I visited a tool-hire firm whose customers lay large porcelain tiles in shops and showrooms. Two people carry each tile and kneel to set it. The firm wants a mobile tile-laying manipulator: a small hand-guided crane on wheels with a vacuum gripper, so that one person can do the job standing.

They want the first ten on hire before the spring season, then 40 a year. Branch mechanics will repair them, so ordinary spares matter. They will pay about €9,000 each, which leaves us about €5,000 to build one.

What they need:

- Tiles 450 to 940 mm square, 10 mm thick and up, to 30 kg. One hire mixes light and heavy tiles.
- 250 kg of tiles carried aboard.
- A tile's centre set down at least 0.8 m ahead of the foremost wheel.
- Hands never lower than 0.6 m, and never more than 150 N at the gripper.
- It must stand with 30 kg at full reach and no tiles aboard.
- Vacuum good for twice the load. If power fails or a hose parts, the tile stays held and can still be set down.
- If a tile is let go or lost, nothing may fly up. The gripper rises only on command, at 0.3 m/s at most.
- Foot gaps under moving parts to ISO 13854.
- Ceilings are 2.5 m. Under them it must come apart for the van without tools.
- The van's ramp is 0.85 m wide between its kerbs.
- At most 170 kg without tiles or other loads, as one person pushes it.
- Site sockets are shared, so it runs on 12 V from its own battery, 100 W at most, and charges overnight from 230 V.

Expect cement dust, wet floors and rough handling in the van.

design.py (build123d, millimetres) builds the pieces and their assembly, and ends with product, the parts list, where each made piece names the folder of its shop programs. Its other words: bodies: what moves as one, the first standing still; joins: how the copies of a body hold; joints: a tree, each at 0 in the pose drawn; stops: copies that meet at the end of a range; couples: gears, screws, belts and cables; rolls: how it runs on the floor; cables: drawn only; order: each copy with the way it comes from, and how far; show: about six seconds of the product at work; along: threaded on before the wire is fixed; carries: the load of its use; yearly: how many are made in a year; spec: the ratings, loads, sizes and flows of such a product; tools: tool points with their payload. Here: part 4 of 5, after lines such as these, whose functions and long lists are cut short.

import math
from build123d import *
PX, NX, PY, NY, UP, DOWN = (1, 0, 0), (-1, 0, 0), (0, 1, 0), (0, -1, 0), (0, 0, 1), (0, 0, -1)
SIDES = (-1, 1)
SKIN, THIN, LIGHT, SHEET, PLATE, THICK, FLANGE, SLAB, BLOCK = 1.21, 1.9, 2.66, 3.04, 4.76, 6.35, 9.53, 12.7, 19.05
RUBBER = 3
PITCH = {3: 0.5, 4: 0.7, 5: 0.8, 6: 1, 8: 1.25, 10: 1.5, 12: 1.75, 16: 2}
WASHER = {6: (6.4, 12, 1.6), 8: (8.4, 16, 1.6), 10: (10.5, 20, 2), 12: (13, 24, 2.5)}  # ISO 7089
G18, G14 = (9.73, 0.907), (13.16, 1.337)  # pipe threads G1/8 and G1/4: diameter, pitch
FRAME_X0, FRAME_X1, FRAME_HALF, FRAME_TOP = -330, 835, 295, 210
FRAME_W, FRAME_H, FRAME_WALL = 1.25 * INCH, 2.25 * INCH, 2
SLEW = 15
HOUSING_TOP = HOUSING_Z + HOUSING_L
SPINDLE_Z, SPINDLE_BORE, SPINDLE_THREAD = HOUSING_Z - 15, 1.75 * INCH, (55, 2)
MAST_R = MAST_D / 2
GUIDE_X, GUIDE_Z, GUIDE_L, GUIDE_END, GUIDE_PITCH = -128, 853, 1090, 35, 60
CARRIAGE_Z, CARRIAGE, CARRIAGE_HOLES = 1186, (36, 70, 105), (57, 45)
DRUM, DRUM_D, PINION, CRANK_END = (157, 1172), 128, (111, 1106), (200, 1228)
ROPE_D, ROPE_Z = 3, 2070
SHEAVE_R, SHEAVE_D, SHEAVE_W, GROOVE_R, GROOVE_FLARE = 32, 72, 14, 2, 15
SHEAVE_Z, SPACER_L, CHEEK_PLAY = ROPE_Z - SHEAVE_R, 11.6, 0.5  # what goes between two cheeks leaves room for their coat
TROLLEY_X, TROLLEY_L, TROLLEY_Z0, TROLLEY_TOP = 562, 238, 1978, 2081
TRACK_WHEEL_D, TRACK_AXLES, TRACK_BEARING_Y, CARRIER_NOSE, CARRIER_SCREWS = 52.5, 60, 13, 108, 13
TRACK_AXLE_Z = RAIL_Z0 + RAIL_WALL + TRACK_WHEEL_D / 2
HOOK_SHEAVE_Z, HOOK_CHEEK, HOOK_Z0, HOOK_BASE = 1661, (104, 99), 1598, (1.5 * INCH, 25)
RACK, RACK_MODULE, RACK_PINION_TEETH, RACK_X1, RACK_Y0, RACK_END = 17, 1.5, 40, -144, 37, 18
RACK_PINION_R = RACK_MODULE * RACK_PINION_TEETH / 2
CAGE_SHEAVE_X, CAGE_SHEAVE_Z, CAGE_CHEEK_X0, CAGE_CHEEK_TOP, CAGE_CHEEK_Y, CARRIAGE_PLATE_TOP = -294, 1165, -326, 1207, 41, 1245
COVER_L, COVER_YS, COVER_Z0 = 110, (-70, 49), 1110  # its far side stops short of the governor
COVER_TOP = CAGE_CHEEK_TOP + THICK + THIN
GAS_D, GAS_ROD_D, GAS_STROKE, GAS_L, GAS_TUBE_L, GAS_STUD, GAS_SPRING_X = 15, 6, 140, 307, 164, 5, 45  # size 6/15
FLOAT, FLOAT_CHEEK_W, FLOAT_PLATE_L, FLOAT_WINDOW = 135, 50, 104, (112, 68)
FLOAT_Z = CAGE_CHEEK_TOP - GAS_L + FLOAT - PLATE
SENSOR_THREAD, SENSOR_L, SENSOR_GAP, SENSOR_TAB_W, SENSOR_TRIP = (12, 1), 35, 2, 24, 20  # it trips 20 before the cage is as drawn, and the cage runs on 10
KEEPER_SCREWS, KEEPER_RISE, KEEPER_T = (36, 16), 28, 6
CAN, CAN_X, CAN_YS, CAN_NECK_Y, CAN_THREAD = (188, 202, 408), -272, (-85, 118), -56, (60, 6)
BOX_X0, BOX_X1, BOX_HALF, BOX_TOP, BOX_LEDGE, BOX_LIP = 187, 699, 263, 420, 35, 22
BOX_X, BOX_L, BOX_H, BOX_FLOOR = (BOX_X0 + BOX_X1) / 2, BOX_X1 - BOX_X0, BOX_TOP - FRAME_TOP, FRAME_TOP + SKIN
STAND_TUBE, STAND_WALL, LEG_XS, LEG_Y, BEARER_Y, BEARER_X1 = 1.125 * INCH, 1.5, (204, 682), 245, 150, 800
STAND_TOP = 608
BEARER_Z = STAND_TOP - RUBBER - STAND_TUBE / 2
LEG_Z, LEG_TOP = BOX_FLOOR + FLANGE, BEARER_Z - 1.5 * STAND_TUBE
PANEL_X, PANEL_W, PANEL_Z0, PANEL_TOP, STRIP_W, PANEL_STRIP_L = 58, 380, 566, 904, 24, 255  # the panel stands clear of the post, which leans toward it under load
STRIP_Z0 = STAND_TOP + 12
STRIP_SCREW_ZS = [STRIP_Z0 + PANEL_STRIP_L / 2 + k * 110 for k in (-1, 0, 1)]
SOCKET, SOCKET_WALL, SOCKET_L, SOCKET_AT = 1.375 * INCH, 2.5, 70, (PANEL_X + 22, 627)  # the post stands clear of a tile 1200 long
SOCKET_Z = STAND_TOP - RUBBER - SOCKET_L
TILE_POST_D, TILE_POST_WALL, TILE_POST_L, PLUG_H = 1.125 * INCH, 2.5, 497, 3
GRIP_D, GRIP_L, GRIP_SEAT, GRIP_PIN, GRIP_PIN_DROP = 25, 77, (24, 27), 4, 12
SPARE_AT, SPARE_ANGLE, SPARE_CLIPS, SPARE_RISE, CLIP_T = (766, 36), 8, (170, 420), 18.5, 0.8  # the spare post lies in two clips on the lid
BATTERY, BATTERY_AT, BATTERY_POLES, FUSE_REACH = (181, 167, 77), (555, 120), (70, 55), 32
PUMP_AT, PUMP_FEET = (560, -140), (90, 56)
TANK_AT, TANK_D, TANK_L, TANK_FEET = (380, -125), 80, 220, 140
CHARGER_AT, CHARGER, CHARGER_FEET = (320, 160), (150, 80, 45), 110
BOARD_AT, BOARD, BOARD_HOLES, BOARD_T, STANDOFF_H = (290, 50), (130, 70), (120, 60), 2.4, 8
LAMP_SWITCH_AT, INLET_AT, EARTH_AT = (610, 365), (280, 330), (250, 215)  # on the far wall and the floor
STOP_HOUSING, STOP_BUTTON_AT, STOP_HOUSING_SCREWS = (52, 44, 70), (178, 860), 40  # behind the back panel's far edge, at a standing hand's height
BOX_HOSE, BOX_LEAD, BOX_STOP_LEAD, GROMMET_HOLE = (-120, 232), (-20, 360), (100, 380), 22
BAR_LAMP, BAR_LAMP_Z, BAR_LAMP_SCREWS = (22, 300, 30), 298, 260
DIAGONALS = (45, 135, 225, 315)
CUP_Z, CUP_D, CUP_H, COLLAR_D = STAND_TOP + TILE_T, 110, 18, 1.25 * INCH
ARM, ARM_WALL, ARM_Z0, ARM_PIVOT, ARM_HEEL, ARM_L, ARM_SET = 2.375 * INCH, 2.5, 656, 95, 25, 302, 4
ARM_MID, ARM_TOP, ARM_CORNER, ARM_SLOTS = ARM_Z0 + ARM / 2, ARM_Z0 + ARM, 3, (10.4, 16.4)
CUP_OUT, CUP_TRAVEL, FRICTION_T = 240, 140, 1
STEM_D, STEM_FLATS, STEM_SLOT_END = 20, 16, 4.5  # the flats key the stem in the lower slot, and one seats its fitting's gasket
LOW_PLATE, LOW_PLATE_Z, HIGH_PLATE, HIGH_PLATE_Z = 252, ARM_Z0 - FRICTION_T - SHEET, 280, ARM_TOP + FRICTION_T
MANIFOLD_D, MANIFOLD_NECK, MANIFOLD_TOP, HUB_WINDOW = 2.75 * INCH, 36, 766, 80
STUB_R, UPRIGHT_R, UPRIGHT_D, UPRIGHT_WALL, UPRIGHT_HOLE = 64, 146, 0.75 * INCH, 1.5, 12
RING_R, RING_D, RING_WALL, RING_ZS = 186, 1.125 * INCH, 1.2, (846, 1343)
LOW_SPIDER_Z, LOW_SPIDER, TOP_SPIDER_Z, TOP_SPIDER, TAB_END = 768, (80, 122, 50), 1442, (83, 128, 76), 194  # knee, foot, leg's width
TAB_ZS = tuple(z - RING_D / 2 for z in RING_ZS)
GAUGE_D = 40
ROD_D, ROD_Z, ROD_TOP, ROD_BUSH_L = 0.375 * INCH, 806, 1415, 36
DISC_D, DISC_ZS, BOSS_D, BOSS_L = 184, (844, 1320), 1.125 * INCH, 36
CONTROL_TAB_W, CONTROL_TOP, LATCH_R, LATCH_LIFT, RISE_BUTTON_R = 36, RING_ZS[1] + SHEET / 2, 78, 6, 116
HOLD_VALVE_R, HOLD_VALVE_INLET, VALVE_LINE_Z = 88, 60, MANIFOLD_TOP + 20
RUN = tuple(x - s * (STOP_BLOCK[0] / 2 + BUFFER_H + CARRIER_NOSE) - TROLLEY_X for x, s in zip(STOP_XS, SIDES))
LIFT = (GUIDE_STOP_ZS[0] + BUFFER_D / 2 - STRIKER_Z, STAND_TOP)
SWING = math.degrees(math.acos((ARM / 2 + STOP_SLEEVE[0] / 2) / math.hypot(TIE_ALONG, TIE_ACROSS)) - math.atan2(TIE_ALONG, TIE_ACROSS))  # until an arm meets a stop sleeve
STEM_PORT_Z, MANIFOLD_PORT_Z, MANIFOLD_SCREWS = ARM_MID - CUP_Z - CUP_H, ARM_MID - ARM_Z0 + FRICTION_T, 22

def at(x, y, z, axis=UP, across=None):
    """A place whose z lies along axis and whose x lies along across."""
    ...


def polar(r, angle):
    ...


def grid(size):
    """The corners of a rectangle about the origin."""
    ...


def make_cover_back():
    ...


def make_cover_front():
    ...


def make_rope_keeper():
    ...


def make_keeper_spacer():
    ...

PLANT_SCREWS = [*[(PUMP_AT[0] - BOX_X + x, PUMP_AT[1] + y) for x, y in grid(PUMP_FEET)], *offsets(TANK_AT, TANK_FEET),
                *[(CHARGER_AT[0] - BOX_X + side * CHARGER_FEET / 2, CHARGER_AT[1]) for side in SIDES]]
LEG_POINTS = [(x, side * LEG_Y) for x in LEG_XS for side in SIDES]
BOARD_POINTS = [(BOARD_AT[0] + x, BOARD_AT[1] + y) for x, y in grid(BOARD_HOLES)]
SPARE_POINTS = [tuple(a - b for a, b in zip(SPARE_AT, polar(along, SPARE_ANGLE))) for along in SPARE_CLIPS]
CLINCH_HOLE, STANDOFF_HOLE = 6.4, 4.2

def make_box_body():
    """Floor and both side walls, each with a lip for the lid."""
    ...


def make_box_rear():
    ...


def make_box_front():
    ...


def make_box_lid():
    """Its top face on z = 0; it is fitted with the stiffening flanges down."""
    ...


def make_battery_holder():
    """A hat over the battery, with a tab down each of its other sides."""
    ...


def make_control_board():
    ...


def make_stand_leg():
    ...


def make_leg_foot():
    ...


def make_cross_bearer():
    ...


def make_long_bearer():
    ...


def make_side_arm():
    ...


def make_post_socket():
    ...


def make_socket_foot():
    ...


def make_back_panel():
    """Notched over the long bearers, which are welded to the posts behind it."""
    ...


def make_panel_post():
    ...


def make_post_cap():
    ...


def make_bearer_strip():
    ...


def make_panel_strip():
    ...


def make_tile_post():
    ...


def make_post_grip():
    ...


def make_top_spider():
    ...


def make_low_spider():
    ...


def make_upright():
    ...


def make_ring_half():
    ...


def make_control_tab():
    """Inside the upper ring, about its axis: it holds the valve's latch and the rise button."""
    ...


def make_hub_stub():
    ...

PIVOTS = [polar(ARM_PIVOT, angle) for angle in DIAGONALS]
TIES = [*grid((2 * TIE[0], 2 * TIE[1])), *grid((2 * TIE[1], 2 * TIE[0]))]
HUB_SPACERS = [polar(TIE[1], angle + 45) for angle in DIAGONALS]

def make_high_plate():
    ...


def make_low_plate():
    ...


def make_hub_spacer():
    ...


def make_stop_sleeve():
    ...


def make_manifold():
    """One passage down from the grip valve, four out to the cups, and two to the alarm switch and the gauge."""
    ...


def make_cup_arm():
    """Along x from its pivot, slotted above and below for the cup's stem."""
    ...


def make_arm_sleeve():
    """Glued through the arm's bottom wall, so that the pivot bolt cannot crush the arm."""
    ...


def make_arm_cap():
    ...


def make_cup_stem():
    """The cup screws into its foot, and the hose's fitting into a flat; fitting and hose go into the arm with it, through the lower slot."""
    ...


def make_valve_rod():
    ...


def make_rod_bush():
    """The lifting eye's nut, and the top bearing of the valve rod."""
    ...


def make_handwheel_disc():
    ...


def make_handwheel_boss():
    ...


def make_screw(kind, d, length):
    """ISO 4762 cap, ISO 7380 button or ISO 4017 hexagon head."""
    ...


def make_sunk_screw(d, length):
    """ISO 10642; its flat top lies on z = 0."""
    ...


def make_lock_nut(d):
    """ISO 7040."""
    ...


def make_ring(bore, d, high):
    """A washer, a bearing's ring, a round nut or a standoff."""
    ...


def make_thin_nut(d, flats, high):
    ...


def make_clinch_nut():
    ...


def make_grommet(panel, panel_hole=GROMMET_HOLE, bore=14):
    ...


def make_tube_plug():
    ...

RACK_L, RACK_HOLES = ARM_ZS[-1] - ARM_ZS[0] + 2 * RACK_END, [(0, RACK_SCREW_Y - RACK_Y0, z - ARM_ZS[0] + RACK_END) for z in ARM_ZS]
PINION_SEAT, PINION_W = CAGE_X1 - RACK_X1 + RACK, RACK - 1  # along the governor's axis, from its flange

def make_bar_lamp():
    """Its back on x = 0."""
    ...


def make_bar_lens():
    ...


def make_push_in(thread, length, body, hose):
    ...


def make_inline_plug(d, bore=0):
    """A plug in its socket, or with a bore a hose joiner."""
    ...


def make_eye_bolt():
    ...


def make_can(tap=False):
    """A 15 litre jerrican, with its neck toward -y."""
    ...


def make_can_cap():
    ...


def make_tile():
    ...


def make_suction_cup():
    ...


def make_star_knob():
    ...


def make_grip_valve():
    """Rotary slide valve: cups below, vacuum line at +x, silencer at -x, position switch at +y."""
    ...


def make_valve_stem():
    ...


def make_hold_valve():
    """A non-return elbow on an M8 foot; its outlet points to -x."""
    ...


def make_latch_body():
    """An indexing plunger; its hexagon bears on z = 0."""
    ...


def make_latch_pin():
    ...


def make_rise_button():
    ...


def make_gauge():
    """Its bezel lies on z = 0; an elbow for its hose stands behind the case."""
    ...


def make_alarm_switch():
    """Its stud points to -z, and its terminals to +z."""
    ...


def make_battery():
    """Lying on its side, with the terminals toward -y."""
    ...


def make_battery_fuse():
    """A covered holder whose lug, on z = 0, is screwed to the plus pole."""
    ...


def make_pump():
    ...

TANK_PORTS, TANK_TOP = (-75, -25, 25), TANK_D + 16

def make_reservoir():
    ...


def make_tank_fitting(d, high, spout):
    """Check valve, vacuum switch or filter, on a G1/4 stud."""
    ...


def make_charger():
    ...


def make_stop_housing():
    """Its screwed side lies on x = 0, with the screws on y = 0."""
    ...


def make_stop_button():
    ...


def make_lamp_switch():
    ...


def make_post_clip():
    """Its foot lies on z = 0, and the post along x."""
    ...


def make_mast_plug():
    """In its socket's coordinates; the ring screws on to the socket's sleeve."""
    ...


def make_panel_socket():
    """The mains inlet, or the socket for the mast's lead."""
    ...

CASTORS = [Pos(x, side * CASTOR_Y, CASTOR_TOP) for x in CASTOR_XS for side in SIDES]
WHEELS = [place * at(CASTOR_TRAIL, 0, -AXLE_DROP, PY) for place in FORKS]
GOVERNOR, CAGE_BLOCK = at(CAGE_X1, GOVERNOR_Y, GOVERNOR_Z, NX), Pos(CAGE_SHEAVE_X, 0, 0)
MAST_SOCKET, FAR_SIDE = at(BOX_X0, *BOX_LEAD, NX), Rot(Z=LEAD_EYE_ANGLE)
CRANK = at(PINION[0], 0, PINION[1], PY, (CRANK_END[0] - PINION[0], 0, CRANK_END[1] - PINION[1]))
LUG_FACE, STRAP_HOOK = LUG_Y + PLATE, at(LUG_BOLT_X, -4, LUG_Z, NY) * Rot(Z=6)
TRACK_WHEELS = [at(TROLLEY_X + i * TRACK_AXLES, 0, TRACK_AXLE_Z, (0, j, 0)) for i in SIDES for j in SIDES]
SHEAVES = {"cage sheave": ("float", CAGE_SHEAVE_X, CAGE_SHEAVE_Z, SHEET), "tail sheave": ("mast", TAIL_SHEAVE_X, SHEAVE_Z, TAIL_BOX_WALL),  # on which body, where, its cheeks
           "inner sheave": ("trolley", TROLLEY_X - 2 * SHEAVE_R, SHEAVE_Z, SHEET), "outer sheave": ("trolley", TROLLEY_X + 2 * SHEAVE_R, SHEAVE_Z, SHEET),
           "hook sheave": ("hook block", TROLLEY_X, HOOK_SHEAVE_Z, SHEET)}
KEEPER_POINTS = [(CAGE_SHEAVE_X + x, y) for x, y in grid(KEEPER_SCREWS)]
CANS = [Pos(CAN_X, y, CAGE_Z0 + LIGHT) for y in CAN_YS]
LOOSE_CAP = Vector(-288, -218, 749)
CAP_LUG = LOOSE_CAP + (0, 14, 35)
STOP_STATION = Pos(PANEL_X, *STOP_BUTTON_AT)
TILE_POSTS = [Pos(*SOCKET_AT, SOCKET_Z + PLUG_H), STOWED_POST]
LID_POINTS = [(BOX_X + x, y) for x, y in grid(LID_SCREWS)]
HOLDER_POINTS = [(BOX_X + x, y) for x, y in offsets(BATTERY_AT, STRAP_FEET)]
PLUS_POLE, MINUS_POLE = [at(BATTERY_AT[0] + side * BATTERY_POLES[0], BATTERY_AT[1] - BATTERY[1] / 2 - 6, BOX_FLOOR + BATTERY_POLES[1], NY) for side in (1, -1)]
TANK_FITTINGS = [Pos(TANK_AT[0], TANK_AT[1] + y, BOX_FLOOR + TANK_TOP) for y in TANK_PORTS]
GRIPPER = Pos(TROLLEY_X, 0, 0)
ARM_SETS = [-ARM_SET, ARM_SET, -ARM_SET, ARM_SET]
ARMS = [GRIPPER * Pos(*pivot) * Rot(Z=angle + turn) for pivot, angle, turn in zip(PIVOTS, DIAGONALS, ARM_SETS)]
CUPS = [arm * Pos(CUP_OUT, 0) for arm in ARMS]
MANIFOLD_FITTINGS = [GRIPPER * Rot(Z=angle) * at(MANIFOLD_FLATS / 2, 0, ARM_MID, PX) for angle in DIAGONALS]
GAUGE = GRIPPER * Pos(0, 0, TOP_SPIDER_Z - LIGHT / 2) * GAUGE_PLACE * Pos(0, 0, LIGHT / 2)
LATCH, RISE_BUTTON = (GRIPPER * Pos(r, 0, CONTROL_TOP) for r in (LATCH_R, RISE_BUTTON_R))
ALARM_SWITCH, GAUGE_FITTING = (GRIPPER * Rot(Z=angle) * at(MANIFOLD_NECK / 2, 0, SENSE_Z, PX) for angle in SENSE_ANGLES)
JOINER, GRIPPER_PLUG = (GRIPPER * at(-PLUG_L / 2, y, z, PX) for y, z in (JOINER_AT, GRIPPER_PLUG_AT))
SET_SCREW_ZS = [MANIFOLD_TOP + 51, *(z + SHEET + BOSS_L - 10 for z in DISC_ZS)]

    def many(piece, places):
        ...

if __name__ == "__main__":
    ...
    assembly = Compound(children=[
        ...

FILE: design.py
        at(CAGE_SHEAVE_X - COVER_L / 2, 0, COVER_Z0, PX) * make_cover_back(),  # Cover back-1
        at(CAGE_SHEAVE_X + COVER_L / 2 - THIN, 0, COVER_Z0, PX) * make_cover_front(),  # Cover front-1
        *many(make_keeper_spacer(), [Pos(x, y, COVER_TOP) for x, y in KEEPER_POINTS]),  # Keeper spacer
        Pos(CAGE_SHEAVE_X, 0, COVER_TOP + KEEPER_RISE) * make_rope_keeper(),  # Rope keeper-1
        *many(make_screw("button", 5, 45), [Pos(x, y, COVER_TOP + KEEPER_RISE + KEEPER_T) for x, y in KEEPER_POINTS]),  # Keeper screw
        CANS[0] * make_can(tap=True),  # Open can-1
        CANS[1] * make_can(),  # Water can-1
        *many(make_can_cap(), [at(*LOOSE_CAP, PY) * Rot(Z=15), CANS[1] * Pos(0, CAN_NECK_Y, CAN[2] + 4) * Rot(Z=45)]),  # Can cap

        Pos(BOX_X, 0, FRAME_TOP) * make_box_body(),  # Box body-1
        Pos(BOX_X0, 0, FRAME_TOP) * make_box_rear(),  # Box rear-1
        at(BOX_X1, 0, FRAME_TOP, UP, NX) * make_box_front(),  # Box front-1
        at(BOX_X, 0, BOX_TOP, DOWN) * make_box_lid(),  # Box lid-1
        *many(make_clinch_nut(), [at(x, y, BOX_TOP - 2 * SKIN, DOWN) for x, y in LID_POINTS] + [at(x, y, FRAME_TOP, DOWN) for x, y in HOLDER_POINTS] + [at(x, y, BOX_TOP - SKIN, DOWN) for x, y in SPARE_POINTS]),  # Clinch nut
        *many(make_screw("button", 5, 10), [Pos(x, y, BOX_TOP) for x, y in LID_POINTS]),  # Lid screw
        *many(make_post_clip(), [Pos(x, y, BOX_TOP) * Rot(Z=SPARE_ANGLE) for x, y in SPARE_POINTS]),  # Post clip
        *many(make_screw("button", 5, 10), [Pos(x, y, BOX_TOP + CLIP_T) for x, y in SPARE_POINTS]),  # Clip screw
        *many(make_grommet(SKIN), [at(BOX_X0, y, z, PX) for y, z in (BOX_HOSE, BOX_STOP_LEAD)]),  # Box grommet
        MAST_SOCKET * make_panel_socket(),  # Mast socket-1
        MAST_SOCKET * make_mast_plug(),  # Mast plug-1
        Pos(*BATTERY_AT, BOX_FLOOR) * make_battery(),  # Battery-1
        PLUS_POLE * make_battery_fuse(),  # Battery fuse-1
        PLUS_POLE * Pos(0, 0, 2) * make_screw("button", 5, 10),  # Pole screw-1
        Pos(*BATTERY_AT, BOX_FLOOR) * make_battery_holder(),  # Battery holder-1
        *many(make_screw("button", 5, 10), [Pos(x, y, BOX_FLOOR + THIN) for x, y in HOLDER_POINTS]),  # Holder screw
        Pos(*PUMP_AT, BOX_FLOOR) * make_pump(),  # Vacuum pump-1
        Pos(*TANK_AT, BOX_FLOOR) * make_reservoir(),  # Reservoir-1
        TANK_FITTINGS[0] * make_tank_fitting(20, 40, 12),  # Check valve-1
        TANK_FITTINGS[1] * Rot(Z=180) * make_tank_fitting(40, 70, 10),  # Filter-1
        TANK_FITTINGS[2] * Rot(Z=180) * make_tank_fitting(30, 55, 6),  # Vacuum switch-1
        Pos(*CHARGER_AT, BOX_FLOOR) * make_charger(),  # Charger-1
        *many(make_screw("button", 5, 10), [at(BOX_X + x, y, FRAME_TOP, DOWN) for x, y in PLANT_SCREWS]),  # Plant screw
        at(*EARTH_AT, FRAME_TOP, DOWN) * make_screw("button", 5, 10),  # Earth stud-1
        Pos(*EARTH_AT, BOX_FLOOR) * make_lock_nut(5),  # Earth nut-1
        *many(make_ring(3, STANDOFF_HOLE, STANDOFF_H), [Pos(x, y, FRAME_TOP) for x, y in BOARD_POINTS]),  # Standoff
        Pos(*BOARD_AT, FRAME_TOP + STANDOFF_H) * make_control_board(),  # Control board-1
        *many(make_screw("cap", 3, 6), [Pos(x, y, FRAME_TOP + STANDOFF_H + BOARD_T) for x, y in BOARD_POINTS]),  # Board screw
        at(LAMP_SWITCH_AT[0], BOX_HALF, LAMP_SWITCH_AT[1], PY) * make_lamp_switch(),  # Lamp switch-1
        at(LAMP_SWITCH_AT[0], BOX_HALF - SKIN, LAMP_SWITCH_AT[1], NY) * make_thin_nut(22, 27, 5),  # Switch nut-1
        at(INLET_AT[0], BOX_HALF, INLET_AT[1], PY) * make_panel_socket(),  # Mains inlet-1
        *many(make_thin_nut(20, 24, 5), [at(INLET_AT[0], BOX_HALF - SKIN, INLET_AT[1], NY), MAST_SOCKET * at(0, 0, -SKIN, DOWN)]),  # Inlet nut
        Pos(BOX_X1, 0, BAR_LAMP_Z) * make_bar_lamp(),  # Floor lamp-1
        Pos(BOX_X1, 0, BAR_LAMP_Z) * make_bar_lens(),  # Floor lamp lens-1
        *many(make_screw("button", 5, 10), [at(BOX_X1 - SKIN, side * BAR_LAMP_SCREWS / 2, BAR_LAMP_Z, NX) for side in SIDES]),  # Floor lamp screw

        *many(make_stand_leg(), [Pos(x, y, LEG_Z) for x, y in LEG_POINTS]),  # Stand leg
        *many(make_leg_foot(), [Pos(x, y, BOX_FLOOR) for x, y in LEG_POINTS]),  # Leg foot
        *many(make_cross_bearer(), [at(x, -LEG_Y - STAND_TUBE / 2 - 5, BEARER_Z - STAND_TUBE, PY) for x in LEG_XS]),  # Cross bearer
        *many(make_long_bearer(), [at(PANEL_X, side * BEARER_Y, BEARER_Z, PX) for side in SIDES]),  # Long bearer
        at(SOCKET_AT[0], BEARER_Y + STAND_TUBE / 2, BEARER_Z, PY) * make_side_arm(),  # Side arm-1
        Pos(*SOCKET_AT, SOCKET_Z) * make_post_socket(),  # Post socket-1
        Pos(*SOCKET_AT, SOCKET_Z - THIN) * make_socket_foot(),  # Socket foot-1
        at(PANEL_X, 0, (PANEL_Z0 + PANEL_TOP) / 2, PX) * make_back_panel(),  # Back panel-1
        *many(make_panel_post(), [Pos(PANEL_X - STAND_TUBE / 2, side * BEARER_Y, PANEL_Z0) for side in SIDES]),  # Panel post
        *many(make_post_cap(), [Pos(PANEL_X - STAND_TUBE / 2, side * BEARER_Y, PANEL_TOP - THIN) for side in SIDES]),  # Post cap
        *many(make_bearer_strip(), [Pos((PANEL_X + BEARER_X1) / 2 + 4, side * BEARER_Y, STAND_TOP - RUBBER) for side in SIDES]),  # Bearer strip
        *many(make_panel_strip(), [at(PANEL_X + THIN, side * BEARER_Y, STRIP_Z0 + PANEL_STRIP_L / 2, PX) for side in SIDES]),  # Panel strip
        *many(make_sunk_screw(4, 8), [at(PANEL_X + THIN + RUBBER - 0.5, side * BEARER_Y, z, PX) for side in SIDES for z in STRIP_SCREW_ZS]),  # Strip screw
        STOP_STATION * make_stop_housing(),  # Stop housing-1

        STOP_STATION * at(-STOP_HOUSING[0] / 2, STOP_HOUSING[1] - 10, 0, PY) * make_stop_button(),  # Stop button-1
        *many(make_screw("button", 5, 10), [STOP_STATION * at(THIN, 0, side * STOP_HOUSING_SCREWS / 2, PX) for side in SIDES]),  # Stop housing screw
        *many(make_ring(*WASHER[8]), [at(x, y, FRAME_TOP - FRAME_WALL, DOWN) for x, y in LEG_POINTS]),  # Stand washer
        *many(make_screw("cap", 8, 16), [at(x, y, FRAME_TOP - FRAME_WALL - WASHER[8][2], DOWN) for x, y in LEG_POINTS]),  # Stand bolt
        *many(make_tile_post(), TILE_POSTS),  # Tile post
        *many(make_post_grip(), [place * Pos(0, 0, TILE_POST_L - 25) for place in TILE_POSTS]),  # Post grip
        *many(make_tube_plug(), TILE_POSTS),  # Post plug
        *many(make_ring(2.4, GRIP_PIN, 26), [place * at(0, -13, TILE_POST_L - GRIP_PIN_DROP, PY) for place in TILE_POSTS]),  # Grip pin
        Pos(TROLLEY_X, 0, STAND_TOP) * make_tile(),  # Tile-1

        GRIPPER * Pos(0, 0, TOP_SPIDER_Z) * make_eye_bolt(),  # Lifting eye-1
        GRIPPER * Pos(0, 0, TOP_SPIDER_Z - LIGHT / 2) * make_top_spider(),  # Top spider-1
        GRIPPER * Pos(0, 0, LOW_SPIDER_Z + LIGHT / 2) * make_low_spider(),  # Low spider-1
        *many(make_upright(), [GRIPPER * Pos(*polar(UPRIGHT_R, angle), TAB_ZS[0]) for angle in DIAGONALS]),  # Upright
        *many(make_grommet(LIGHT, UPRIGHT_HOLE, 8.4), [GRIPPER * at(*polar(UPRIGHT_R, angle), z, axis) for angle in DIAGONALS[:2] for z, axis in ((TAB_ZS[0], DOWN), (TAB_ZS[1] - LIGHT, UP))]),  # Hose grommet
        JOINER * make_inline_plug(18, 8),  # Hose joiner-1
        *many(make_ring_half(), [GRIPPER * Pos(0, 0, z) * Rot(Z=turn) for z in RING_ZS for turn in (-90, 90)]),  # Ring half
        GRIPPER * Pos(0, 0, CONTROL_TOP - SHEET) * make_control_tab(),  # Control tab-1
        LATCH * make_latch_body(),  # Latch body-1
        LATCH * make_latch_pin(),  # Latch pin-1
        LATCH * at(0, 0, -SHEET, DOWN) * make_thin_nut(12, 18, 6),  # Latch nut-1
        RISE_BUTTON * make_rise_button(),  # Rise button-1
        RISE_BUTTON * at(0, 0, -SHEET, DOWN) * make_thin_nut(16, 19, 4),  # Button nut-1
        *many(make_hub_stub(), [GRIPPER * Pos(*polar(STUB_R, angle), HIGH_PLATE_Z + SHEET) for angle in DIAGONALS]),  # Hub stub
        GRIPPER * Pos(0, 0, HIGH_PLATE_Z) * make_high_plate(),  # High plate-1
        GRIPPER * Pos(0, 0, LOW_PLATE_Z) * make_low_plate(),  # Low plate-1
        *many(make_hub_spacer(), [GRIPPER * Pos(x, y, LOW_PLATE_Z + SHEET) for x, y in HUB_SPACERS]),  # Hub spacer
        *many(make_stop_sleeve(), [GRIPPER * Pos(x, y, LOW_PLATE_Z + SHEET) for x, y in TIES]),  # Stop sleeve
        *many(make_screw("button", 8, 80), [GRIPPER * at(x, y, LOW_PLATE_Z, DOWN) for x, y in PIVOTS]),  # Pivot bolt
        *many(make_lock_nut(8), [GRIPPER * Pos(x, y, HIGH_PLATE_Z + SHEET) for x, y in PIVOTS]),  # Pivot nut
        *many(make_screw("button", 8, 80), [GRIPPER * at(x, y, LOW_PLATE_Z, DOWN) for x, y in TIES + HUB_SPACERS]),  # Tie bolt
        *many(make_lock_nut(8), [GRIPPER * Pos(x, y, HIGH_PLATE_Z + SHEET) for x, y in TIES + HUB_SPACERS]),  # Tie nut
        *many(make_ring(8.4, 40, FRICTION_T), [arm * Pos(0, 0, z) for z in (ARM_Z0 - FRICTION_T, ARM_TOP) for arm in ARMS]),  # Friction washer
        *many(make_cup_arm(), [arm * Pos(0, 0, ARM_MID) for arm in ARMS]),  # Cup arm
        *many(make_arm_sleeve(), [arm * Pos(0, 0, ARM_Z0) for arm in ARMS]),  # Arm sleeve
        *many(make_arm_cap(), [arm * at(ARM_L - ARM_HEEL, 0, ARM_MID, PX) for arm in ARMS]),  # Arm cap
        *many(make_cup_stem(), [cup * Pos(0, 0, CUP_Z + CUP_H) for cup in CUPS]),  # Cup stem
        *many(make_push_in(5, 4, 9, 6), [cup * at(-STEM_FLATS / 2, 0, ARM_MID, NX) for cup in CUPS]),  # Stem fitting
        *many(make_suction_cup(), [cup * Pos(0, 0, CUP_Z) for cup in CUPS]),  # Suction cup
        *many(make_ring(*WASHER[10]), [cup * Pos(0, 0, ARM_TOP) for cup in CUPS]),  # Knob washer
        *many(make_star_knob(), [cup * Pos(0, 0, ARM_TOP + WASHER[10][2]) for cup in CUPS]),  # Star knob
        GRIPPER * Pos(0, 0, LOW_PLATE_Z + SHEET) * make_manifold(),  # Manifold-1
        *many(make_screw("button", 6, 16), [GRIPPER * at(side * MANIFOLD_SCREWS, 0, LOW_PLATE_Z, DOWN) for side in SIDES]),  # Manifold screw
        ALARM_SWITCH * make_alarm_switch(),  # Alarm switch-1
        GAUGE_FITTING * make_push_in(G18[0], 7, 12, 4),  # Gauge fitting-1
        *many(make_push_in(G18[0], 8, 13, 6), MANIFOLD_FITTINGS),  # Manifold fitting
        GRIPPER * Pos(0, 0, MANIFOLD_TOP) * make_grip_valve(),  # Grip valve-1
        GRIPPER * Pos(0, 0, MANIFOLD_TOP) * make_valve_stem(),  # Valve stem-1
        GRIPPER * Pos(HOLD_VALVE_R, 0, HIGH_PLATE_Z + SHEET) * make_hold_valve(),  # Hold valve-1
        GRIPPER * at(HOLD_VALVE_R, 0, HIGH_PLATE_Z, DOWN) * make_lock_nut(8),  # Hold valve nut-1
        GRIPPER * Pos(0, 0, ROD_Z) * make_valve_rod(),  # Valve rod-1
        GRIPPER * Pos(0, 0, TOP_SPIDER_Z - LIGHT - ROD_BUSH_L) * make_rod_bush(),  # Rod bush-1
        *many(make_handwheel_disc(), [GRIPPER * Pos(0, 0, z) for z in DISC_ZS]),  # Handwheel disc
        *many(make_handwheel_boss(), [GRIPPER * Pos(0, 0, z + SHEET) for z in DISC_ZS]),  # Handwheel boss
        *many(make_screw("cap", 6, 12), [GRIPPER * at(0, -ROD_D / 2 - 12, z, NY) for z in SET_SCREW_ZS]),  # Rod screw
        GAUGE * make_gauge(),  # Vacuum gauge-1
        GAUGE * at(0, 0, -LIGHT, DOWN) * make_ring(GAUGE_D, 47, 6),  # Gauge ring-1
    ])


# ---- The product: pieces

STEEL, ALUMINIUM, ACETAL = "mild steel S235", "aluminium 6061-T6", "acetal (POM)"
BLUE, ORANGE, BLACK, ZINC = "#1b2482 paint", "#ee7d14 paint", "black paint", "zinc steel"
MADE = {
    (STEEL, BLUE): "Side tube, Cross tube, Box bearer, Tube cap, Deck, Castor pad, Fork loop, Mast, Mast web, Guide arm, Rack lug, Winch bracket, Mast lug, Lamp bracket, Lamp guard, "
                   "Hub, Hub cap, Rope boss, Jib tube, Tail tube, Tail cap, Gusset, Gusset web, Carry handle, Tail housing, Hanger pad, Box body, Box rear, Box front",
    (ALUMINIUM, BLUE): "Handwheel disc, Handwheel boss",
    ("aluminium 5052-H32", BLUE): "Box lid",
    (ALUMINIUM, ORANGE): "Low plate",
    (STEEL, ORANGE): "Slew handle, Hose hook, Saddle, Saddle plate, Rear strap, Rope guide, Tip cheek, Tip plate, Trolley cheek, Trolley bridge, Keeper pin, Hook cheek, Hook base, "
                     "Cage roof, Roof rib, Cage floor, Cage post, Cage band, Carriage plate, Pinion guard, Striker, Cage cheek, Cage bridge, Block cover, Cover back, Cover front, Stand leg, Leg foot, Cross bearer, "
                     "Long bearer, Side arm, Post socket, Socket foot, Back panel, Panel post, Post cap, Tile post, Top spider, Low spider, Upright, Control tab, Hub stub, High plate, Hub spacer, Rod bush",
    (STEEL, BLACK): "Bearing housing, Housing flange, Stop peg, Spindle, Post, Post ring, Mast seat, Stop finger, Ring half",
    (STEEL, ZINC): "Lug sleeve, Anchor sleeve, Carrier, Wheel axle, Wheel spacer, Cheek spacer, Sheave spacer, Keeper spacer, Stop sleeve, "
                   "Arm sleeve, Grease shield, Battery holder, Valve rod, Float plate, Float cheek",
    (ALUMINIUM, "aluminium"): "Cup arm, Arm cap, Stop block",
    ("aluminium 6063-T6", "aluminium"): "Rail",
    (ALUMINIUM, "black anodised aluminium"): "Manifold, Cup stem",
    (ACETAL, "white plastic"): "Dust ring, Top bush, Neck bush, Track wheel, Sheave, Slit guide, Drag barrel, Drag plunger",
    (ACETAL, "black plastic"): "Rope keeper, Post grip, Drag shoe",
    ("rubber", "black rubber"): "Tread pad, Bearer strip, Panel strip",
    ("rubber", "#cdbf9c rubber"): "Corner pad",
    ("spring steel", "steel"): "Drag spring",
    ("FR4", "green plastic"): "Control board",
}
# Every screw without a lock nut goes in with thread lock, but for the lid's and the electrics'; so do the swivel, the lifting eye and the gas springs. The fittings of manifold and tank go in with thread sealant.
STANDARD = {
    "ISO7380 M5x10": "Axle screw, Lid screw, Holder screw, Plant screw, Earth stud, Floor lamp screw, Pole screw, Clip screw, Pinion screw, Stop housing screw",
    "ISO7380 M5x45": "Cheek screw, Keeper screw, Rack screw",
    "ISO7380 M6x8": "Bush screw", "ISO7380 M6x12": "Lamp screw", "ISO7380 M6x16": "Manifold screw, Handle screw", "ISO7380 M6x20": "Stop screw",
    "ISO7380 M8x12": "Castor screw", "ISO7380 M8x16": "Hanger screw", "ISO7380 M8x50": "Sheave bolt", "ISO7380 M8x80": "Anchor bolt, Pivot bolt, Tie bolt",
    "ISO4762 M3x6": "Board screw", "ISO4762 M5x12": "Governor screw", "ISO4762 M5x25": "Slit guide screw", "ISO4762 M6x12": "Rod screw",
    "ISO4762 M6x25": "Guide screw", "ISO4762 M6x40": "Buffer screw", "ISO4762 M6x50": "Drag screw", "ISO4762 M8x16": "Carrier screw, Carriage screw, Stand bolt",
    "ISO4762 M10x20": "Winch screw", "ISO4017 M10x110": "Lug bolt", "ISO4017 M12x35": "Foot bolt", "ISO4017 M12x25": "Saddle bolt",
    "ISO7040 M5": "Cheek nut, Earth nut", "ISO7040 M6": "Buffer nut, Handle nut, Drag nut", "ISO7040 M8": "Anchor nut, Sheave nut, Pivot nut, Tie nut, Hold valve nut",
    "ISO7040 M10": "Winch nut, Lug nut", "ISO7040 M12": "Foot nut", "ISO4035 M12": "Coupling nut",
    "ISO7089 M6": "Drag washer", "ISO7089 M8": "Stand washer", "ISO7089 M10": "Knob washer", "ISO7089 M12": "Saddle washer",
    "ISO10642 M4x8": "Strip screw", "CLINCH M5": "Clinch nut", "STANDOFF M3x8": "Standoff",
}


def thread(size, start, way, length, male=False):
    d, pitch = size if isinstance(size, tuple) else (size, PITCH[size])
    return {"male": male, "d": d, "pitch": pitch, "from": list(start), "to": list(Vector(start) + Vector(way) * length)}


def stud(size, length, z=0):
    return thread(size, (0, 0, z), DOWN, length, True)


def unit(name, **parts):
    """The parts of one bought unit, each as (finish, grams, threads...)."""
    return {part.replace("_", " "): {"bought": name, "finish": finish, "grams": grams, **({"threads": threads} if threads else {})} for part, (finish, grams, *threads) in parts.items()}


ORIGIN, TYRE, PLASTIC, RUBBERY, YELLOW = (0, 0, 0), "#16261f rubber", "black plastic", "black rubber", "#e2a714 paint"
TILE_GRAMS, WATER = 20300, 20400  # the tile on the cups, and the water that balances it
BOUGHT = {
    **unit("swivel castor 125 mm, 250 kg", Castor_plate=(ZINC, 325), Castor_seal=("red plastic", 5), Castor_fork=(ZINC, 520), Castor_wheel=("#c9c6b8 plastic", 260), Castor_tyre=(TYRE, 210)),
    **unit("swivel castor 125 mm with total-lock brake, 250 kg", Brake_castor_plate=(ZINC, 325), Brake_castor_seal=("red plastic", 5),
           Brake_castor_fork=(ZINC, 680), Brake_castor_wheel=("#c9c6b8 plastic", 260), Brake_castor_tyre=(TYRE, 210)),
    **unit("taper roller bearing 32012, 60 x 95 x 23", Slew_bearing_cup=("steel", 220), Slew_bearing_cone=("steel", 370)),
    **unit("shaft seal 70 x 95 x 10, NBR", Shaft_seal=(RUBBERY, 55)),
    **unit("self-locking shaft nut KM 11, M55 x 2", Spindle_nut=("steel", 160, thread(SPINDLE_THREAD, ORIGIN, UP, 11))),
    **unit("polyurethane spring sleeve 25 x 40 x 24, 80 Shore A", Peg_sleeve=(RUBBERY, 22)),
    **unit("stack of four disc springs DIN 2093 A 12.5, 4 high when free", Disc_springs=("blackened steel", 2)),
    **unit("bulkhead elbow M12 with quick coupling, for 8 mm hose", Hose_coupling=("chrome", 140, stud(12, 16))),
    **unit("in-line quick coupling for 8 mm hose", Foot_coupling=("#d8d0a8 plastic", 25)),
    **unit("rubber grommet 14 x 22 for a 4.6 mm panel", Mast_grommet=(RUBBERY, 3)),
    **unit("rubber grommet 14 x 22 for a 1.2 mm panel", Box_grommet=(RUBBERY, 2)),
    **unit("rubber grommet 8 x 12 for a 2.7 mm panel", Hose_grommet=(RUBBERY, 1)),
    **unit("keyed in-line plug and socket, four poles, 12 V 4 A", Lead_plug=(PLASTIC, 12)),
    **unit("moulded lead splitter, eight cores into leads of two, four and four cores, 12 V 4 A", Lead_splitter=(PLASTIC, 20)),
    **unit("keyed panel socket, metal shell, eight poles, 12 V 5 A, IP67, M20", Mast_socket=("chrome", 30, stud((20, 1), 12), stud((24, 1), 10, 16))),
    **unit("keyed plug with a screw ring, metal shell, eight poles, 12 V 5 A, IP67", Mast_plug=("chrome", 50, thread((24, 1), (0, 0, 6), UP, 10))),
    **unit("push-in joiner for 8 mm hose", Hose_joiner=(PLASTIC, 10)),
    **unit("hitch pin 16 x 130 with ring", Mast_pin=(ZINC, 280)),
    **unit("hitch pin 12 x 150 with ring", Head_pin=(ZINC, 160)),
    **unit("R-clip 3 mm for a 16 mm pin", Mast_pin_clip=(ZINC, 9)),
    **unit("R-clip 3 mm for a 12 mm pin", Head_pin_clip=(ZINC, 8)),
    **unit("profile rail guide, size 25 x 1090, with flanged ball carriage", Guide_rail=("steel", 3500),
           Carriage=("steel", 760, *[thread(8, (-CARRIAGE[0], y, z), PX, 18) for y, z in grid(CARRIAGE_HOLES)])),
    **unit("end stop 20 x 12 for M6, steel bush in a rubber tyre", Guide_buffer=(RUBBERY, 10)),
    **unit("rubber buffer 20 x 12, stud M6 x 18", Rail_buffer=(RUBBERY, 11, stud(6, 18))),
    **unit("hand brake winch 270 kg, spur gearbox 4:1, with strap", Winch_frame=(ZINC, 1250), Winch_drum=(ZINC, 1150), Winch_strap=("black fabric", 190), Winch_crank=(ZINC, 720), Crank_grip=(PLASTIC, 50)),
    **unit("ribbed rubber foot for 28.6 x 2.5 tube", Post_plug=(RUBBERY, 5)),
    **unit("spring pin ISO 8752, 4 x 26", Grip_pin=("blackened steel", 1.5)),
    **unit("sealed ball bearing 6001-2RS, 12 x 28 x 8", Bearing_inner_ring=("steel", 8), Bearing_outer_ring=("steel", 14)),
    **unit("internal circlip DIN 472, 28 x 1.2", Circlip=("blackened steel", 1.8)),
    **unit("snap hook for a winch strap", Strap_hook=(ZINC, 90)),
    **unit("LED work lamp 12 V 9 W", Work_lamp=("aluminium", 420, *[thread(6, (0, side * MAST_R, 0), (0, -side, 0), 12) for side in SIDES]), Work_lamp_lens=("#f2f6ff plastic", 40)),
    **unit("LED bar lamp 12 V 6 W", Floor_lamp=("aluminium", 210, *[thread(5, (0, side * BAR_LAMP_SCREWS / 2, 0), PX, 10) for side in SIDES]), Floor_lamp_lens=("#f2f6ff plastic", 30)),
    **unit("weld-on lifting ring 24 x 6, steel, 200 kg", Tail_eye=(BLUE, 24)),
    **unit("weld-on lashing ring 24 x 6, steel", Tip_eye=(ORANGE, 24)),
    **unit("weld-on guide ring 24 x 6, steel", Lead_eye=(BLUE, 24)),
    **unit("weld nut DIN 929 M12, steel", Saddle_nut=(BLUE, 15, thread(12, ORIGIN, UP, 10))),
    **unit("wire rope clip DIN 741, 3 mm, stainless steel", Rope_clip=("stainless steel", 14)),
    **unit("rope thimble DIN 6899 B, for 3 mm rope, stainless steel", Rope_thimble=("stainless steel", 4)),
    **unit("rope ferrule EN 13411-3, 3 mm, nickel-plated copper for stainless rope", Rope_ferrule=("chrome", 3)),
    **unit("rack set, module 1.5, C45: rack 17 x 17 x 936 with three M5 holes, pinion of 40 teeth with keyway",
           Rack=("blackened steel", 1930, *[thread(5, mouth, NX, RACK) for mouth in RACK_HOLES]), Rack_pinion=("blackened steel", 330)),
    **unit("descent governor: planetary gearbox 25:1 with freewheel, centrifugal brake for 80 rpm at the shaft, and spring-applied brake 12 V 10 W holding 30 N m at the shaft",
           Governor_case=("blackened steel", 1480), Governor_shaft=("steel", 120, thread(5, (0, 0, PINION_SEAT - PINION_W + 0.3), UP, 12))),
    **unit("gas spring 6/15, stroke 140, 307 long, 90 N, damped, studs M5", Gas_spring_tube=(BLACK, 75, stud(5, GAS_STUD, GAS_STUD)), Gas_spring_rod=("chrome", 40, stud(5, GAS_STUD))),
    **unit("inductive sensor M12 x 1, flush, range 4 mm, PNP, closing, 12 V 0.2 A", Return_sensor=("chrome", 25, stud(SENSOR_THREAD, SENSOR_L - 5, SENSOR_L - 5))),
    **unit("panel nut M12 x 1", Sensor_nut=("chrome", 3, thread(SENSOR_THREAD, ORIGIN, UP, 4))),
    **unit("washer DIN 9021, 5.3 x 15", Axle_washer=(ZINC, 1.5), Rack_washer=(ZINC, 1.5), Pinion_washer=(ZINC, 1.5)),
    **unit("spring clip for a 28 mm tube, spring steel 0.8", Post_clip=(ZINC, 9)),
    **unit("friction washer 8.4 x 40 x 1, fibre", Friction_washer=("#4a3b2c plastic", 2)),
    **unit("swivel hook with thrust ball bearing and safety latch, M12, 250 kg", Hook_swivel=(YELLOW, 130, stud(12, 20, 20)), Hook=(YELLOW, 190), Hook_latch=(ZINC, 5)),
    **unit("eye bolt DIN 580 M10", Lifting_eye=(ZINC, 110, stud(10, 17))),
    **unit(f"jerrican 15 l, HDPE, with {WATER / 2000:g} l of water", Water_can=("#ddd2b4 plastic", 700 + WATER / 2, thread(CAN_THREAD, (0, CAN_NECK_Y, CAN[2] + 28), DOWN, 24, True))),
    **unit(f"jerrican 15 l, HDPE, with a tap on a long stem, left open for trimming, with {WATER / 2000:g} l of water", Open_can=("#ddd2b4 plastic", 730 + WATER / 2)),
    **unit("jerrican cap DIN 61, on a tether", Can_cap=("#0d6b3f plastic", 25, thread(CAN_THREAD, ORIGIN, UP, 24))),
    **unit("sealed lead battery 12 V 22 Ah", Battery=(PLASTIC, 6000, thread(5, (BATTERY_POLES[0], -BATTERY[1] / 2 - 6, BATTERY_POLES[1]), PY, 10))),
    **unit("battery terminal fuse holder with a 15 A blade fuse", Battery_fuse=("red plastic", 20)),
    **unit("diaphragm vacuum pump 12 V 60 W, 30 l/min, on rubber mounts", Vacuum_pump=("aluminium", 1500, *[thread(5, (x, y, 0), UP, 11) for x, y in grid(PUMP_FEET)])),
    **unit("vacuum reservoir 1 l, aluminium", Reservoir=("aluminium", 450, *[thread(5, (0, side * TANK_FEET / 2, 0), UP, 11) for side in SIDES], *[thread(G14, (0, y, TANK_TOP), DOWN, 12) for y in TANK_PORTS])),
    **unit("check valve G1/4", Check_valve=("brass", 60, stud(G14, 10))),
    **unit("vacuum filter G1/4, 30 ml", Filter=("grey plastic", 80, stud(G14, 10))),
    **unit("vacuum switch G1/4, opening at -72 and closing at -64 kPa, 12 V 10 A", Vacuum_switch=(PLASTIC, 70, stud(G14, 10))),
    **unit("vacuum switch, taper thread R1/8, closing at -58 and opening at -54 kPa, 12 V 1 A", Alarm_switch=(PLASTIC, 45, stud(G18, 7))),
    **unit("battery charger 230 V to 12 V 6 A, fused", Charger=(PLASTIC, 700, *[thread(5, (side * CHARGER_FEET / 2, 0, 0), UP, 11) for side in SIDES])),
    **unit("latching stop button in a housing, main switch 12 V 16 A", Stop_button=("red plastic", 30),
           Stop_housing=(PLASTIC, 110, *[thread(5, (0, 0, side * STOP_HOUSING_SCREWS / 2), NX, 10) for side in SIDES])),
    **unit("push-on, push-off switch 22 mm, 12 V 6 A", Lamp_switch=(PLASTIC, 25, stud((22, 1), 12))),
    **unit("hold-to-run push button 16 mm, IP67, 12 V 3 A", Rise_button=("chrome", 25, stud((16, 1), 12))),
    **unit("panel nut M16 x 1", Button_nut=("chrome", 3, thread((16, 1), ORIGIN, UP, 4))),
    **unit("indexing plunger M12 x 1.5, pin 6, sprung", Latch_body=(ZINC, 16, stud((12, 1.5), 18)), Latch_pin=(PLASTIC, 14)),
    **unit("thin nut ISO 8675, M12 x 1.5", Latch_nut=(ZINC, 8, thread((12, 1.5), ORIGIN, UP, 6))),
    **unit("panel nut M22 x 1", Switch_nut=(PLASTIC, 3, thread((22, 1), ORIGIN, UP, 5))),
    **unit("mains inlet 230 V 10 A, IP67, M20", Mains_inlet=(PLASTIC, 25, stud((20, 1), 12))),
    **unit("panel nut M20 x 1", Inlet_nut=(PLASTIC, 3, thread((20, 1), ORIGIN, UP, 5))),
    **unit("flat suction cup 110 mm, NBR, G1/4", Suction_cup=(RUBBERY, 150, stud(G14, 9, CUP_H + 9))),
    **unit("push-in fitting M5 with gasket, for 6 mm hose", Stem_fitting=("chrome", 5, stud(5, 4))),
    **unit("push-in fitting, taper thread R1/8, for 4 mm hose", Gauge_fitting=("chrome", 8, stud(G18, 7))),
    **unit("push-in fitting, taper thread R1/8, for 6 mm hose", Manifold_fitting=("chrome", 10, stud(G18, 8))),
    **unit("star knob 74 mm, M10", Star_knob=(PLASTIC, 85, thread(10, ORIGIN, UP, 30))),
    **unit("rotary slide valve 3/2, G1/4, for vacuum, two detents 90 degrees apart, with silencer and a position switch 12 V 1 A that closes at release",
           Grip_valve=("chrome", 255, stud(G14, 11)), Valve_stem=("steel", 55, thread(6, (0, -10, 51), PY, 5))),
    **unit("non-return elbow for vacuum, push-in for 8 mm hose, on an M8 foot", Hold_valve=("chrome", 60, stud(8, 14))),
    **unit("vacuum gauge 40 mm, panel mount, with an elbow for 4 mm hose", Vacuum_gauge=(PLASTIC, 70, stud((GAUGE_D, 1.5), 26))),
    **unit("panel nut M40 x 1.5", Gauge_ring=(PLASTIC, 5, thread((GAUGE_D, 1.5), ORIGIN, UP, 6))),
    **unit("porcelain tile 940 x 940 x 10", Tile=("#d9c3a0 plastic", TILE_GRAMS)),
}
BOUGHT["Tile"]["prop"] = True
BOUGHT["Circlip"]["flexible"] = BOUGHT["Post clip"]["flexible"] = True
BOUGHT["Hook latch"]["flexible"] = True
BOUGHT["Peg sleeve"]["material"] = "TPU"
for name in ("Mast grommet", "Box grommet", "Hose grommet", "Shaft seal", "Suction cup", "Post plug"):
    BOUGHT[name]["material"] = "rubber NBR"
for name in ("Tail eye", "Tip eye", "Lead eye", "Saddle nut"):
    BOUGHT[name]["material"] = STEEL

PIECES = {name: {"folder": name.lower().replace(" ", "_"), "material": material, "finish": finish} for (material, finish), names in MADE.items() for name in names.split(", ")}
PIECES |= {name: {"bought": size, "finish": ZINC} for size, names in STANDARD.items() for name in names.split(", ")} | BOUGHT

# ---- The product: bodies and joins


def c(*specs):
    """Copies: "Deck" is Deck-1, "Gusset 2" the first two, "Sheave 3-4" the third and fourth."""
    names = []
    for spec in ", ".join(specs).split(", "):
        name, _, count = spec.rpartition(" ") if spec[-1].isdigit() else (spec, "", "1")
        first, _, last = count.rpartition("-")
        names += [f"{name}-{k}" for k in range(int(first or 1), int(last) + 1)]
    return names


def sheave_pin(k):
    return [f"Bearing inner ring-{k}", f"Sheave spacer-{2 * k - 1}", f"Sheave spacer-{2 * k}", f"Sheave bolt-{k}", f"Sheave nut-{k}"]


def joined(how, first, others):
    """One copy to each of the others, or copy by copy."""
    first, others = c(first), c(others)
    return [[a, b, how] for a, b in zip(first * len(others) if len(first) == 1 else first, others)]


FOUR = (1, 2, 3, 4)
CASTOR_NAMES = [(kind, k) for kind in ("Castor", "Brake castor") for k in (1, 2)]
BODIES = {
    "base": c("Deck"),
    **{f"castor {n}": [f"{kind} fork-{k}"] for n, (kind, k) in zip(FOUR, CASTOR_NAMES)},
    **{f"wheel {n}": [f"{kind} wheel-{k}", f"{kind} tyre-{k}"] for n, (kind, k) in zip(FOUR, CASTOR_NAMES)},
    "mast": c("Spindle, Dust ring, Grease shield, Spindle nut, Slew bearing cone 2, Post, Post ring 2, Mast seat, Stop finger, Mast, Mast web 2, Mast pin, Mast pin clip",
              "Guide arm 3, Guide rail, Guide screw 2, Guide buffer 2, Buffer screw 2, Buffer nut, Rack lug 3, Rack, Rack screw 3, Rack washer 3",
              "Winch bracket, Winch frame, Winch screw 3, Winch nut 3, Mast lug 2, Lug sleeve, Lug bolt, Lug nut, Slew handle, Hose hook, Handle screw 2, Handle nut 2",
              "Lamp bracket, Lamp guard, Work lamp, Work lamp lens, Lamp screw 2, Hose coupling, Coupling nut, Hub, Hub cap, Rope boss, Top bush, Neck bush, Bush screw 4",
              "Mast grommet 2, Lead eye 2, Lead plug, Lead splitter, Head pin, Head pin clip, Jib tube, Tail tube",
              "Tail cap, Gusset 2, Gusset web, Carry handle, Tail housing, Tail eye, Rope thimble, Rope clip 2, Hanger pad",
              "Rail, Saddle, Saddle plate, Saddle washer, Saddle bolt, Saddle nut, Hanger screw 4, Rear strap 2, Rope guide, Tip cheek 2, Tip plate, Tip eye, Anchor sleeve, Anchor bolt, Anchor nut, Rope ferrule 2",
              "Stop block 2, Rail buffer 2, Stop screw 8") + sheave_pin(2),
    "strap hook": c("Strap hook"),
    "crank": c("Winch crank, Crank grip"),
    "drum": c("Winch drum, Winch strap"),
    "cage": c("Carriage, Cage roof, Roof rib 2, Cage floor, Cage post 4, Cage band, Corner pad 8, Carriage plate, Carriage screw 4, Striker, Pinion guard, Governor case, Governor screw 4, Cage cheek 2",
              "Return sensor, Sensor nut, Gas spring tube 2, Cage bridge, Block cover",
              "Cover back, Cover front, Keeper spacer 4, Rope keeper, Keeper screw 4, Open can, Water can, Can cap 2-2"),
    "pinion": c("Governor shaft, Rack pinion, Pinion washer, Pinion screw"),
    "float": c("Float plate, Float cheek 2, Gas spring rod 2, Cheek spacer 4-4, Cheek screw 4-4, Cheek nut 4-4") + sheave_pin(1),
    "cap": c("Can cap"),
    "trolley": c("Carrier, Slit guide 2, Slit guide screw 2, Wheel axle 2, Wheel spacer 4, Axle washer 4, Axle screw 4, Bearing inner ring 6-9, Trolley cheek 2, Trolley bridge, Keeper pin 2, Carrier screw 2",
                 "Cheek spacer 3, Cheek screw 3, Cheek nut 3, Drag barrel, Drag spring, Drag plunger") + sheave_pin(3) + sheave_pin(4),
    **{f"track wheel {k}": [f"Track wheel-{k}", f"Bearing outer ring-{k + 5}", f"Circlip-{k + 5}"] for k in FOUR},
    "hook block": c("Hook cheek 2, Hook base, Hook swivel") + sheave_pin(5),
    **{name: [f"Sheave-{k}", f"Bearing outer ring-{k}", f"Circlip-{k}"] for k, name in enumerate(SHEAVES, 1)},
    "gripper": c("Hook, Hook latch, Lifting eye, Top spider, Low spider, Upright 4, Ring half 4, Hub stub 4, High plate, Low plate, Hub spacer 4, Stop sleeve 8, Pivot bolt 4, Pivot nut 4, Tie bolt 12, Tie nut 12",
                 "Friction washer 8, Manifold, Manifold screw 2, Manifold fitting 4, Grip valve, Hold valve, Hold valve nut, Rod bush, Vacuum gauge, Gauge ring",
                 "Alarm switch, Gauge fitting, Hose joiner, Lead plug 2-2, Hose grommet 4, Control tab, Latch body, Latch nut, Rise button, Button nut"),
    "latch": c("Latch pin"),
    "handwheel": c("Valve stem, Valve rod, Handwheel disc 2, Handwheel boss 2, Rod screw 3"),
    **{f"arm {k}": [f"Cup arm-{k}", f"Arm cap-{k}", f"Arm sleeve-{k}"] for k in FOUR},
    **{f"cup {k}": [f"{name}-{k}" for name in ("Cup stem", "Stem fitting", "Suction cup", "Knob washer")] for k in FOUR},
    **{f"knob {k}": [f"Star knob-{k}"] for k in FOUR},
    "tile": c("Tile"),
}
WELDS = [
    ("Side tube", "Cross tube 2, Box bearer 2, Deck, Tube cap, Tube cap 3-3, Castor pad, Castor pad 3-3, Fork loop, Fork loop 3-3"),
    ("Side tube 2-2", "Cross tube 2, Box bearer 2, Deck, Tube cap 2-2, Tube cap 4-4, Castor pad 2-2, Castor pad 4-4, Fork loop 2-2, Fork loop 4-4"),
    ("Cross tube 2-2", "Castor pad 3-4"), ("Housing flange", "Bearing housing, Stop peg 2"), ("Bearing housing", "Stop peg 2"), ("Post", "Spindle, Post ring 2, Mast seat, Stop finger"),
    ("Mast", "Mast web 2, Guide arm 3, Winch bracket, Mast lug 2, Lamp bracket, Lamp guard, Lead eye 2"), ("Guide arm 3", "Rack lug 3"), ("Slew handle", "Hose hook"),
    ("Hub", "Hub cap, Rope boss, Jib tube, Tail tube, Gusset 2"), ("Jib tube", "Gusset 2, Carry handle, Hanger pad, Saddle nut"), ("Gusset web", "Gusset 2"), ("Tail tube", "Tail cap, Tail housing, Tail eye"),
    ("Saddle", "Saddle plate"), ("Rope guide", "Rear strap 2"), ("Tip plate", "Tip cheek 2, Tip eye"), ("Trolley bridge", "Trolley cheek 2"), ("Hook base", "Hook cheek 2"),
    ("Trolley cheek", "Keeper pin 2"), ("Trolley cheek 2-2", "Keeper pin 2"),
    ("Cage roof", "Roof rib 2, Cage post 4, Carriage plate, Cage cheek 2"), ("Cage floor", "Cage post 4"), ("Cage band", "Cage post 3"), ("Carriage plate", "Cage cheek 2, Striker, Pinion guard"),
    ("Cage bridge", "Cage cheek 2"), ("Float plate", "Float cheek 2"), ("Block cover", "Cover back, Cover front"), ("Box body", "Box rear, Box front"),
    ("Stand leg 4", "Leg foot 4"), ("Cross bearer", "Stand leg 2, Long bearer 2"), ("Cross bearer 2-2", "Stand leg 3-4, Long bearer 2"), ("Panel post 2", "Long bearer 2"),
    ("Back panel", "Panel post 2"), ("Panel post 2", "Post cap 2"),
    ("Side arm", "Long bearer 2-2, Post socket"), ("Post socket", "Socket foot"),
    ("Top spider", "Upright 4, Ring half 3-4, Rod bush"), ("Low spider", "Upright 4, Ring half 2, Hub stub 4"), ("Ring half, Ring half 3-3", "Ring half 2-2, Ring half 4-4"),
    ("Ring half 3-3", "Control tab"), ("High plate", "Hub stub 4"), ("Cup arm 4", "Arm cap 4"), ("Handwheel disc 2", "Handwheel boss 2"),
]
GLUED = [("Cross tube", "Tread pad 2"), ("Cup arm 4", "Arm sleeve 4"), ("Cage roof", "Corner pad 4"), ("Cage floor", "Corner pad 5-8"),
         ("Long bearer 2", "Bearer strip 2"), ("Back panel", "Panel strip 2"), ("Work lamp", "Work lamp lens"), ("Floor lamp", "Floor lamp lens")]
PRESSED = [("Stop peg 2", "Peg sleeve 2"), ("Bearing housing", "Slew bearing cup 2, Shaft seal"), ("Sheave 5", "Bearing outer ring 5"),
           ("Track wheel 4", "Bearing outer ring 6-9"), ("Box body", "Clinch nut 6, Standoff 4"), ("Box lid", "Clinch nut 7-8"), ("Tile post 2", "Post grip 2"), ("Tile post 2", "Post plug 2"), ("Post grip 2", "Grip pin 2"),
           ("Spindle", "Dust ring")]
SNAPPED = [("Mast", "Mast grommet 2"), ("Box rear", "Box grommet 2"), ("Low spider, Top spider", "Hose grommet 2"), ("Low spider, Top spider", "Hose grommet 3-4")]
# Both hitch pins lie in cross holes, kept by their clips: one keys the mast, which stands on its seat, to the post, and the other the jib to the mast
RESTING = [("Mast seat", "Mast"), ("Mast pin", "Post"), ("Hub", "Head pin"), ("Cage floor", "Open can, Water can"), ("Socket foot", "Post plug")]
JOINS = [join for how, pairs in (("weld", WELDS), ("glue", GLUED), ("press", PRESSED), ("snap", SNAPPED), ("rests", RESTING)) for pair in pairs for join in joined(how, *pair)]
JOINS += [["Hook-1", "Lifting eye-1", "linked"], ["Rope thimble-1", "Tail eye-1", "linked"], ["Mast pin clip-1", "Mast pin-1", "clamp"], ["Head pin clip-1", "Head pin-1", "clamp"], *joined("clamp", "Tile post 2-2", "Post clip 2")]

# ---- The product: joints


def point(place, x=0, y=0, z=0):
    return list((place * Pos(x, y, z)).position)


def way(place, direction=UP):
    return list(Vector(point(place, *direction)) - Vector(point(place)))


def joint(name, kind, on, moves, where, axis=UP, span=None, **more):
    return {"name": name, "type": kind, "on": on, "moves": moves, "at": list(where), "axis": list(axis), **({"range": list(span)} if span else {}), **more}


CLEAR_OF_STAND, OVER_FLOOR = {"trolley": 1100}, {"trolley": 1100, "lift": 560}
LAY_ANGLE, RETURN_RUN, RETURN_RISE = -14, 600, 250  # where the tile is laid, and how the gripper leaves it
RELEASE = 90  # the grip valve's turn, from grip
PARTING = Vector(*polar(RETURN_RUN, LAY_ANGLE), -RETURN_RISE)
JOINTS = [
    *[joint(f"swivel {k}", "hinge", "base", f"castor {k}", point(place)) for k, place in zip(FOUR, CASTORS)],
    *[joint(f"wheel {k}", "hinge", f"castor {k}", f"wheel {k}", point(place), PY) for k, place in zip(FOUR, WHEELS)],
    joint("slew", "hinge", "base", "mast", (0, 0, HOUSING_TOP), UP, (-SLEW, SLEW), after=CLEAR_OF_STAND, holds_by=c("Drag shoe, Post")),
    joint("trolley", "slide", "mast", "trolley", (TROLLEY_X, 0, TRACK_AXLE_Z), PX, RUN, holds_by=c("Drag plunger, Rail")),
    joint("lift", "cord", "trolley", "hook block", (TROLLEY_X - SHEAVE_R + ROPE_D / 2, 0, SHEAVE_Z), DOWN, LIFT, after=CLEAR_OF_STAND),
    joint("counterweight", "slide", "mast", "cage", (GUIDE_X, 0, CARRIAGE_Z), UP, LIFT),  # the tile meets the floor 50 short of the upper buffer

    joint("governor", "hinge", "cage", "pinion", point(GOVERNOR), PX, holds_by=c("Governor case, Governor shaft")),
    joint("float", "slide", "cage", "float", (CAGE_SHEAVE_X, 0, FLOAT_Z), DOWN, (0, FLOAT), holds_by=c("Gas spring tube, Gas spring rod")),  # the springs press it to one stop, or the loaded rope to the other
    joint("cap", "ball", "cage", "cap", CAP_LUG, slack=True),
    joint("yaw", "hinge", "hook block", "gripper", (TROLLEY_X, 0, HOOK_Z0), after=OVER_FLOOR),  # the swivel has no stop, but the hose allows about one turn
    # Grip joins the cups to the vacuum line. Release shuts the line, so that the reservoir keeps its vacuum, and vents the cups alone; its switch then quiets the alarm and feeds the return sensor.
    # It takes two hands: one lifts the latch out of the upper handwheel, and the other turns. The latch drops in again by itself at grip.
    joint("latch", "slide", "gripper", "latch", point(LATCH), UP, (0, LATCH_LIFT)),
    joint("valve", "hinge", "gripper", "handwheel", (TROLLEY_X, 0, ROD_Z), UP, (0, RELEASE), after={"latch": LATCH_LIFT}, holds_by=c("Grip valve, Valve stem")),
    joint("crank", "hinge", "mast", "crank", point(CRANK), PY, holds_by=c("Winch frame, Winch crank")),  # parked while laying; for wheeling, its strap lashes the gripper back to the mast
    joint("strap hook", "hinge", "mast", "strap hook", point(STRAP_HOOK), PY, slack=True),
    joint("drum", "hinge", "mast", "drum", (DRUM[0], 0, DRUM[1]), PY),
    *[joint(name, "hinge", body, name, (x, 0, z), PY) for name, (body, x, z, _) in SHEAVES.items()],
    *[joint(f"track wheel {k}", "hinge", "trolley", f"track wheel {k}", point(place, z=TRACK_BEARING_Y), PY) for k, place in zip(FOUR, TRACK_WHEELS)],
    *[joint(f"arm {k}", "hinge", "gripper", f"arm {k}", point(arm, z=ARM_MID), UP, (-SWING - turn, SWING - turn), holds_by=[f"Friction washer-{k + 4}", f"Cup arm-{k}"])
      for k, arm, turn in zip(FOUR, ARMS, ARM_SETS)],
    *[joint(f"cup {k}", "slide", f"arm {k}", f"cup {k}", point(cup, z=ARM_MID), way(cup, PX), (-CUP_TRAVEL, 0), after={f"knob {k}": 180}, holds_by=[f"Star knob-{k}", f"Knob washer-{k}"])
      for k, cup in zip(FOUR, CUPS)],
    *[joint(f"knob {k}", "screw", f"cup {k}", f"knob {k}", point(cup, z=ARM_TOP), UP, (0, 18 * 360), pitch=PITCH[10], comes_out=True) for k, cup in zip(FOUR, CUPS)],
    joint("tile", "slide", "gripper", "tile", (TROLLEY_X, 0, CUP_Z), PARTING.normalized(), (0, 2 * PARTING.length), loose=True, after=CLEAR_OF_STAND),
]
STOPS_MET = [
    {"joint": "slew", "at": -SLEW, "between": c("Stop finger, Peg sleeve 2-2")}, {"joint": "slew", "at": SLEW, "between": c("Stop finger, Peg sleeve")},
    *[{"joint": "trolley", "at": end, "between": ["Carrier-1", f"Rail buffer-{k}"]} for k, end in enumerate(RUN, 1)],
    {"joint": "counterweight", "at": LIFT[0], "between": c("Striker, Guide buffer")},
    {"joint": "float", "at": 0, "between": c("Float cheek, Cage bridge")}, {"joint": "float", "at": FLOAT, "between": c("Gas spring rod, Gas spring tube")},
]
COUPLES = [
    {"follows": "counterweight", "drive": "lift", "ratio": 1, "cable": True},  # two falls on each side
    {"follows": "governor", "drive": "counterweight", "ratio": math.degrees(1 / RACK_PINION_R), "between": c("Rack pinion, Rack"), "unit": True},
    {"follows": "drum", "drive": "crank", "ratio": -0.25, "between": c("Winch drum, Winch crank"), "unit": True},
]

# ---- The product: rope, hoses and leads


def cable(d, finish, *legs, radius=None):
    """Straight runs between rounded corners; each leg is a body and its corners."""
    corners = [(body, Vector(p)) for body, *points in legs for p in points]
    ways = [(b[1] - a[1]).normalized() for a, b in zip(corners, corners[1:])]
    through = [(*corners[0], ways[0])]
    for (body, corner), before, after in zip(corners[1:], ways, ways[1:]):
        setback = (radius or 3.5 * d) * math.tan(math.radians(before.get_angle(after)) / 2)
        for spot, direction in ((corner - before * setback, before), (corner + after * setback, after)):
            if (spot - through[-1][1]).length > 1:
                through.append((body, spot, direction))
    if (corners[-1][1] - through[-1][1]).length > 1:
        through.append((*corners[-1], ways[-1]))
    return {"d": d, "finish": finish, "through": [[body, list(spot), list(direction)] for body, spot, direction in through]}


def coil(bodies, start, end, turns, r, first=UP):
    """The points of a coiled hose or lead, a quarter turn apart."""
    frame = Plane(start, z_dir=Vector(end) - Vector(start))
    frame = Plane(start, x_dir=Vector(first) - frame.z_dir * frame.z_dir.dot(Vector(first)), z_dir=frame.z_dir)
    rise, quarters = math.dist(start, end) / turns, round(4 * turns)
    return [[bodies[2 * k > quarters], point(frame.location, *polar(r, 90 * k), rise * k / 4),
             list(Vector(way(frame.location, (*polar(2 * math.pi * r, 90 * k + 90), rise))).normalized())] for k in range(quarters + 1)]
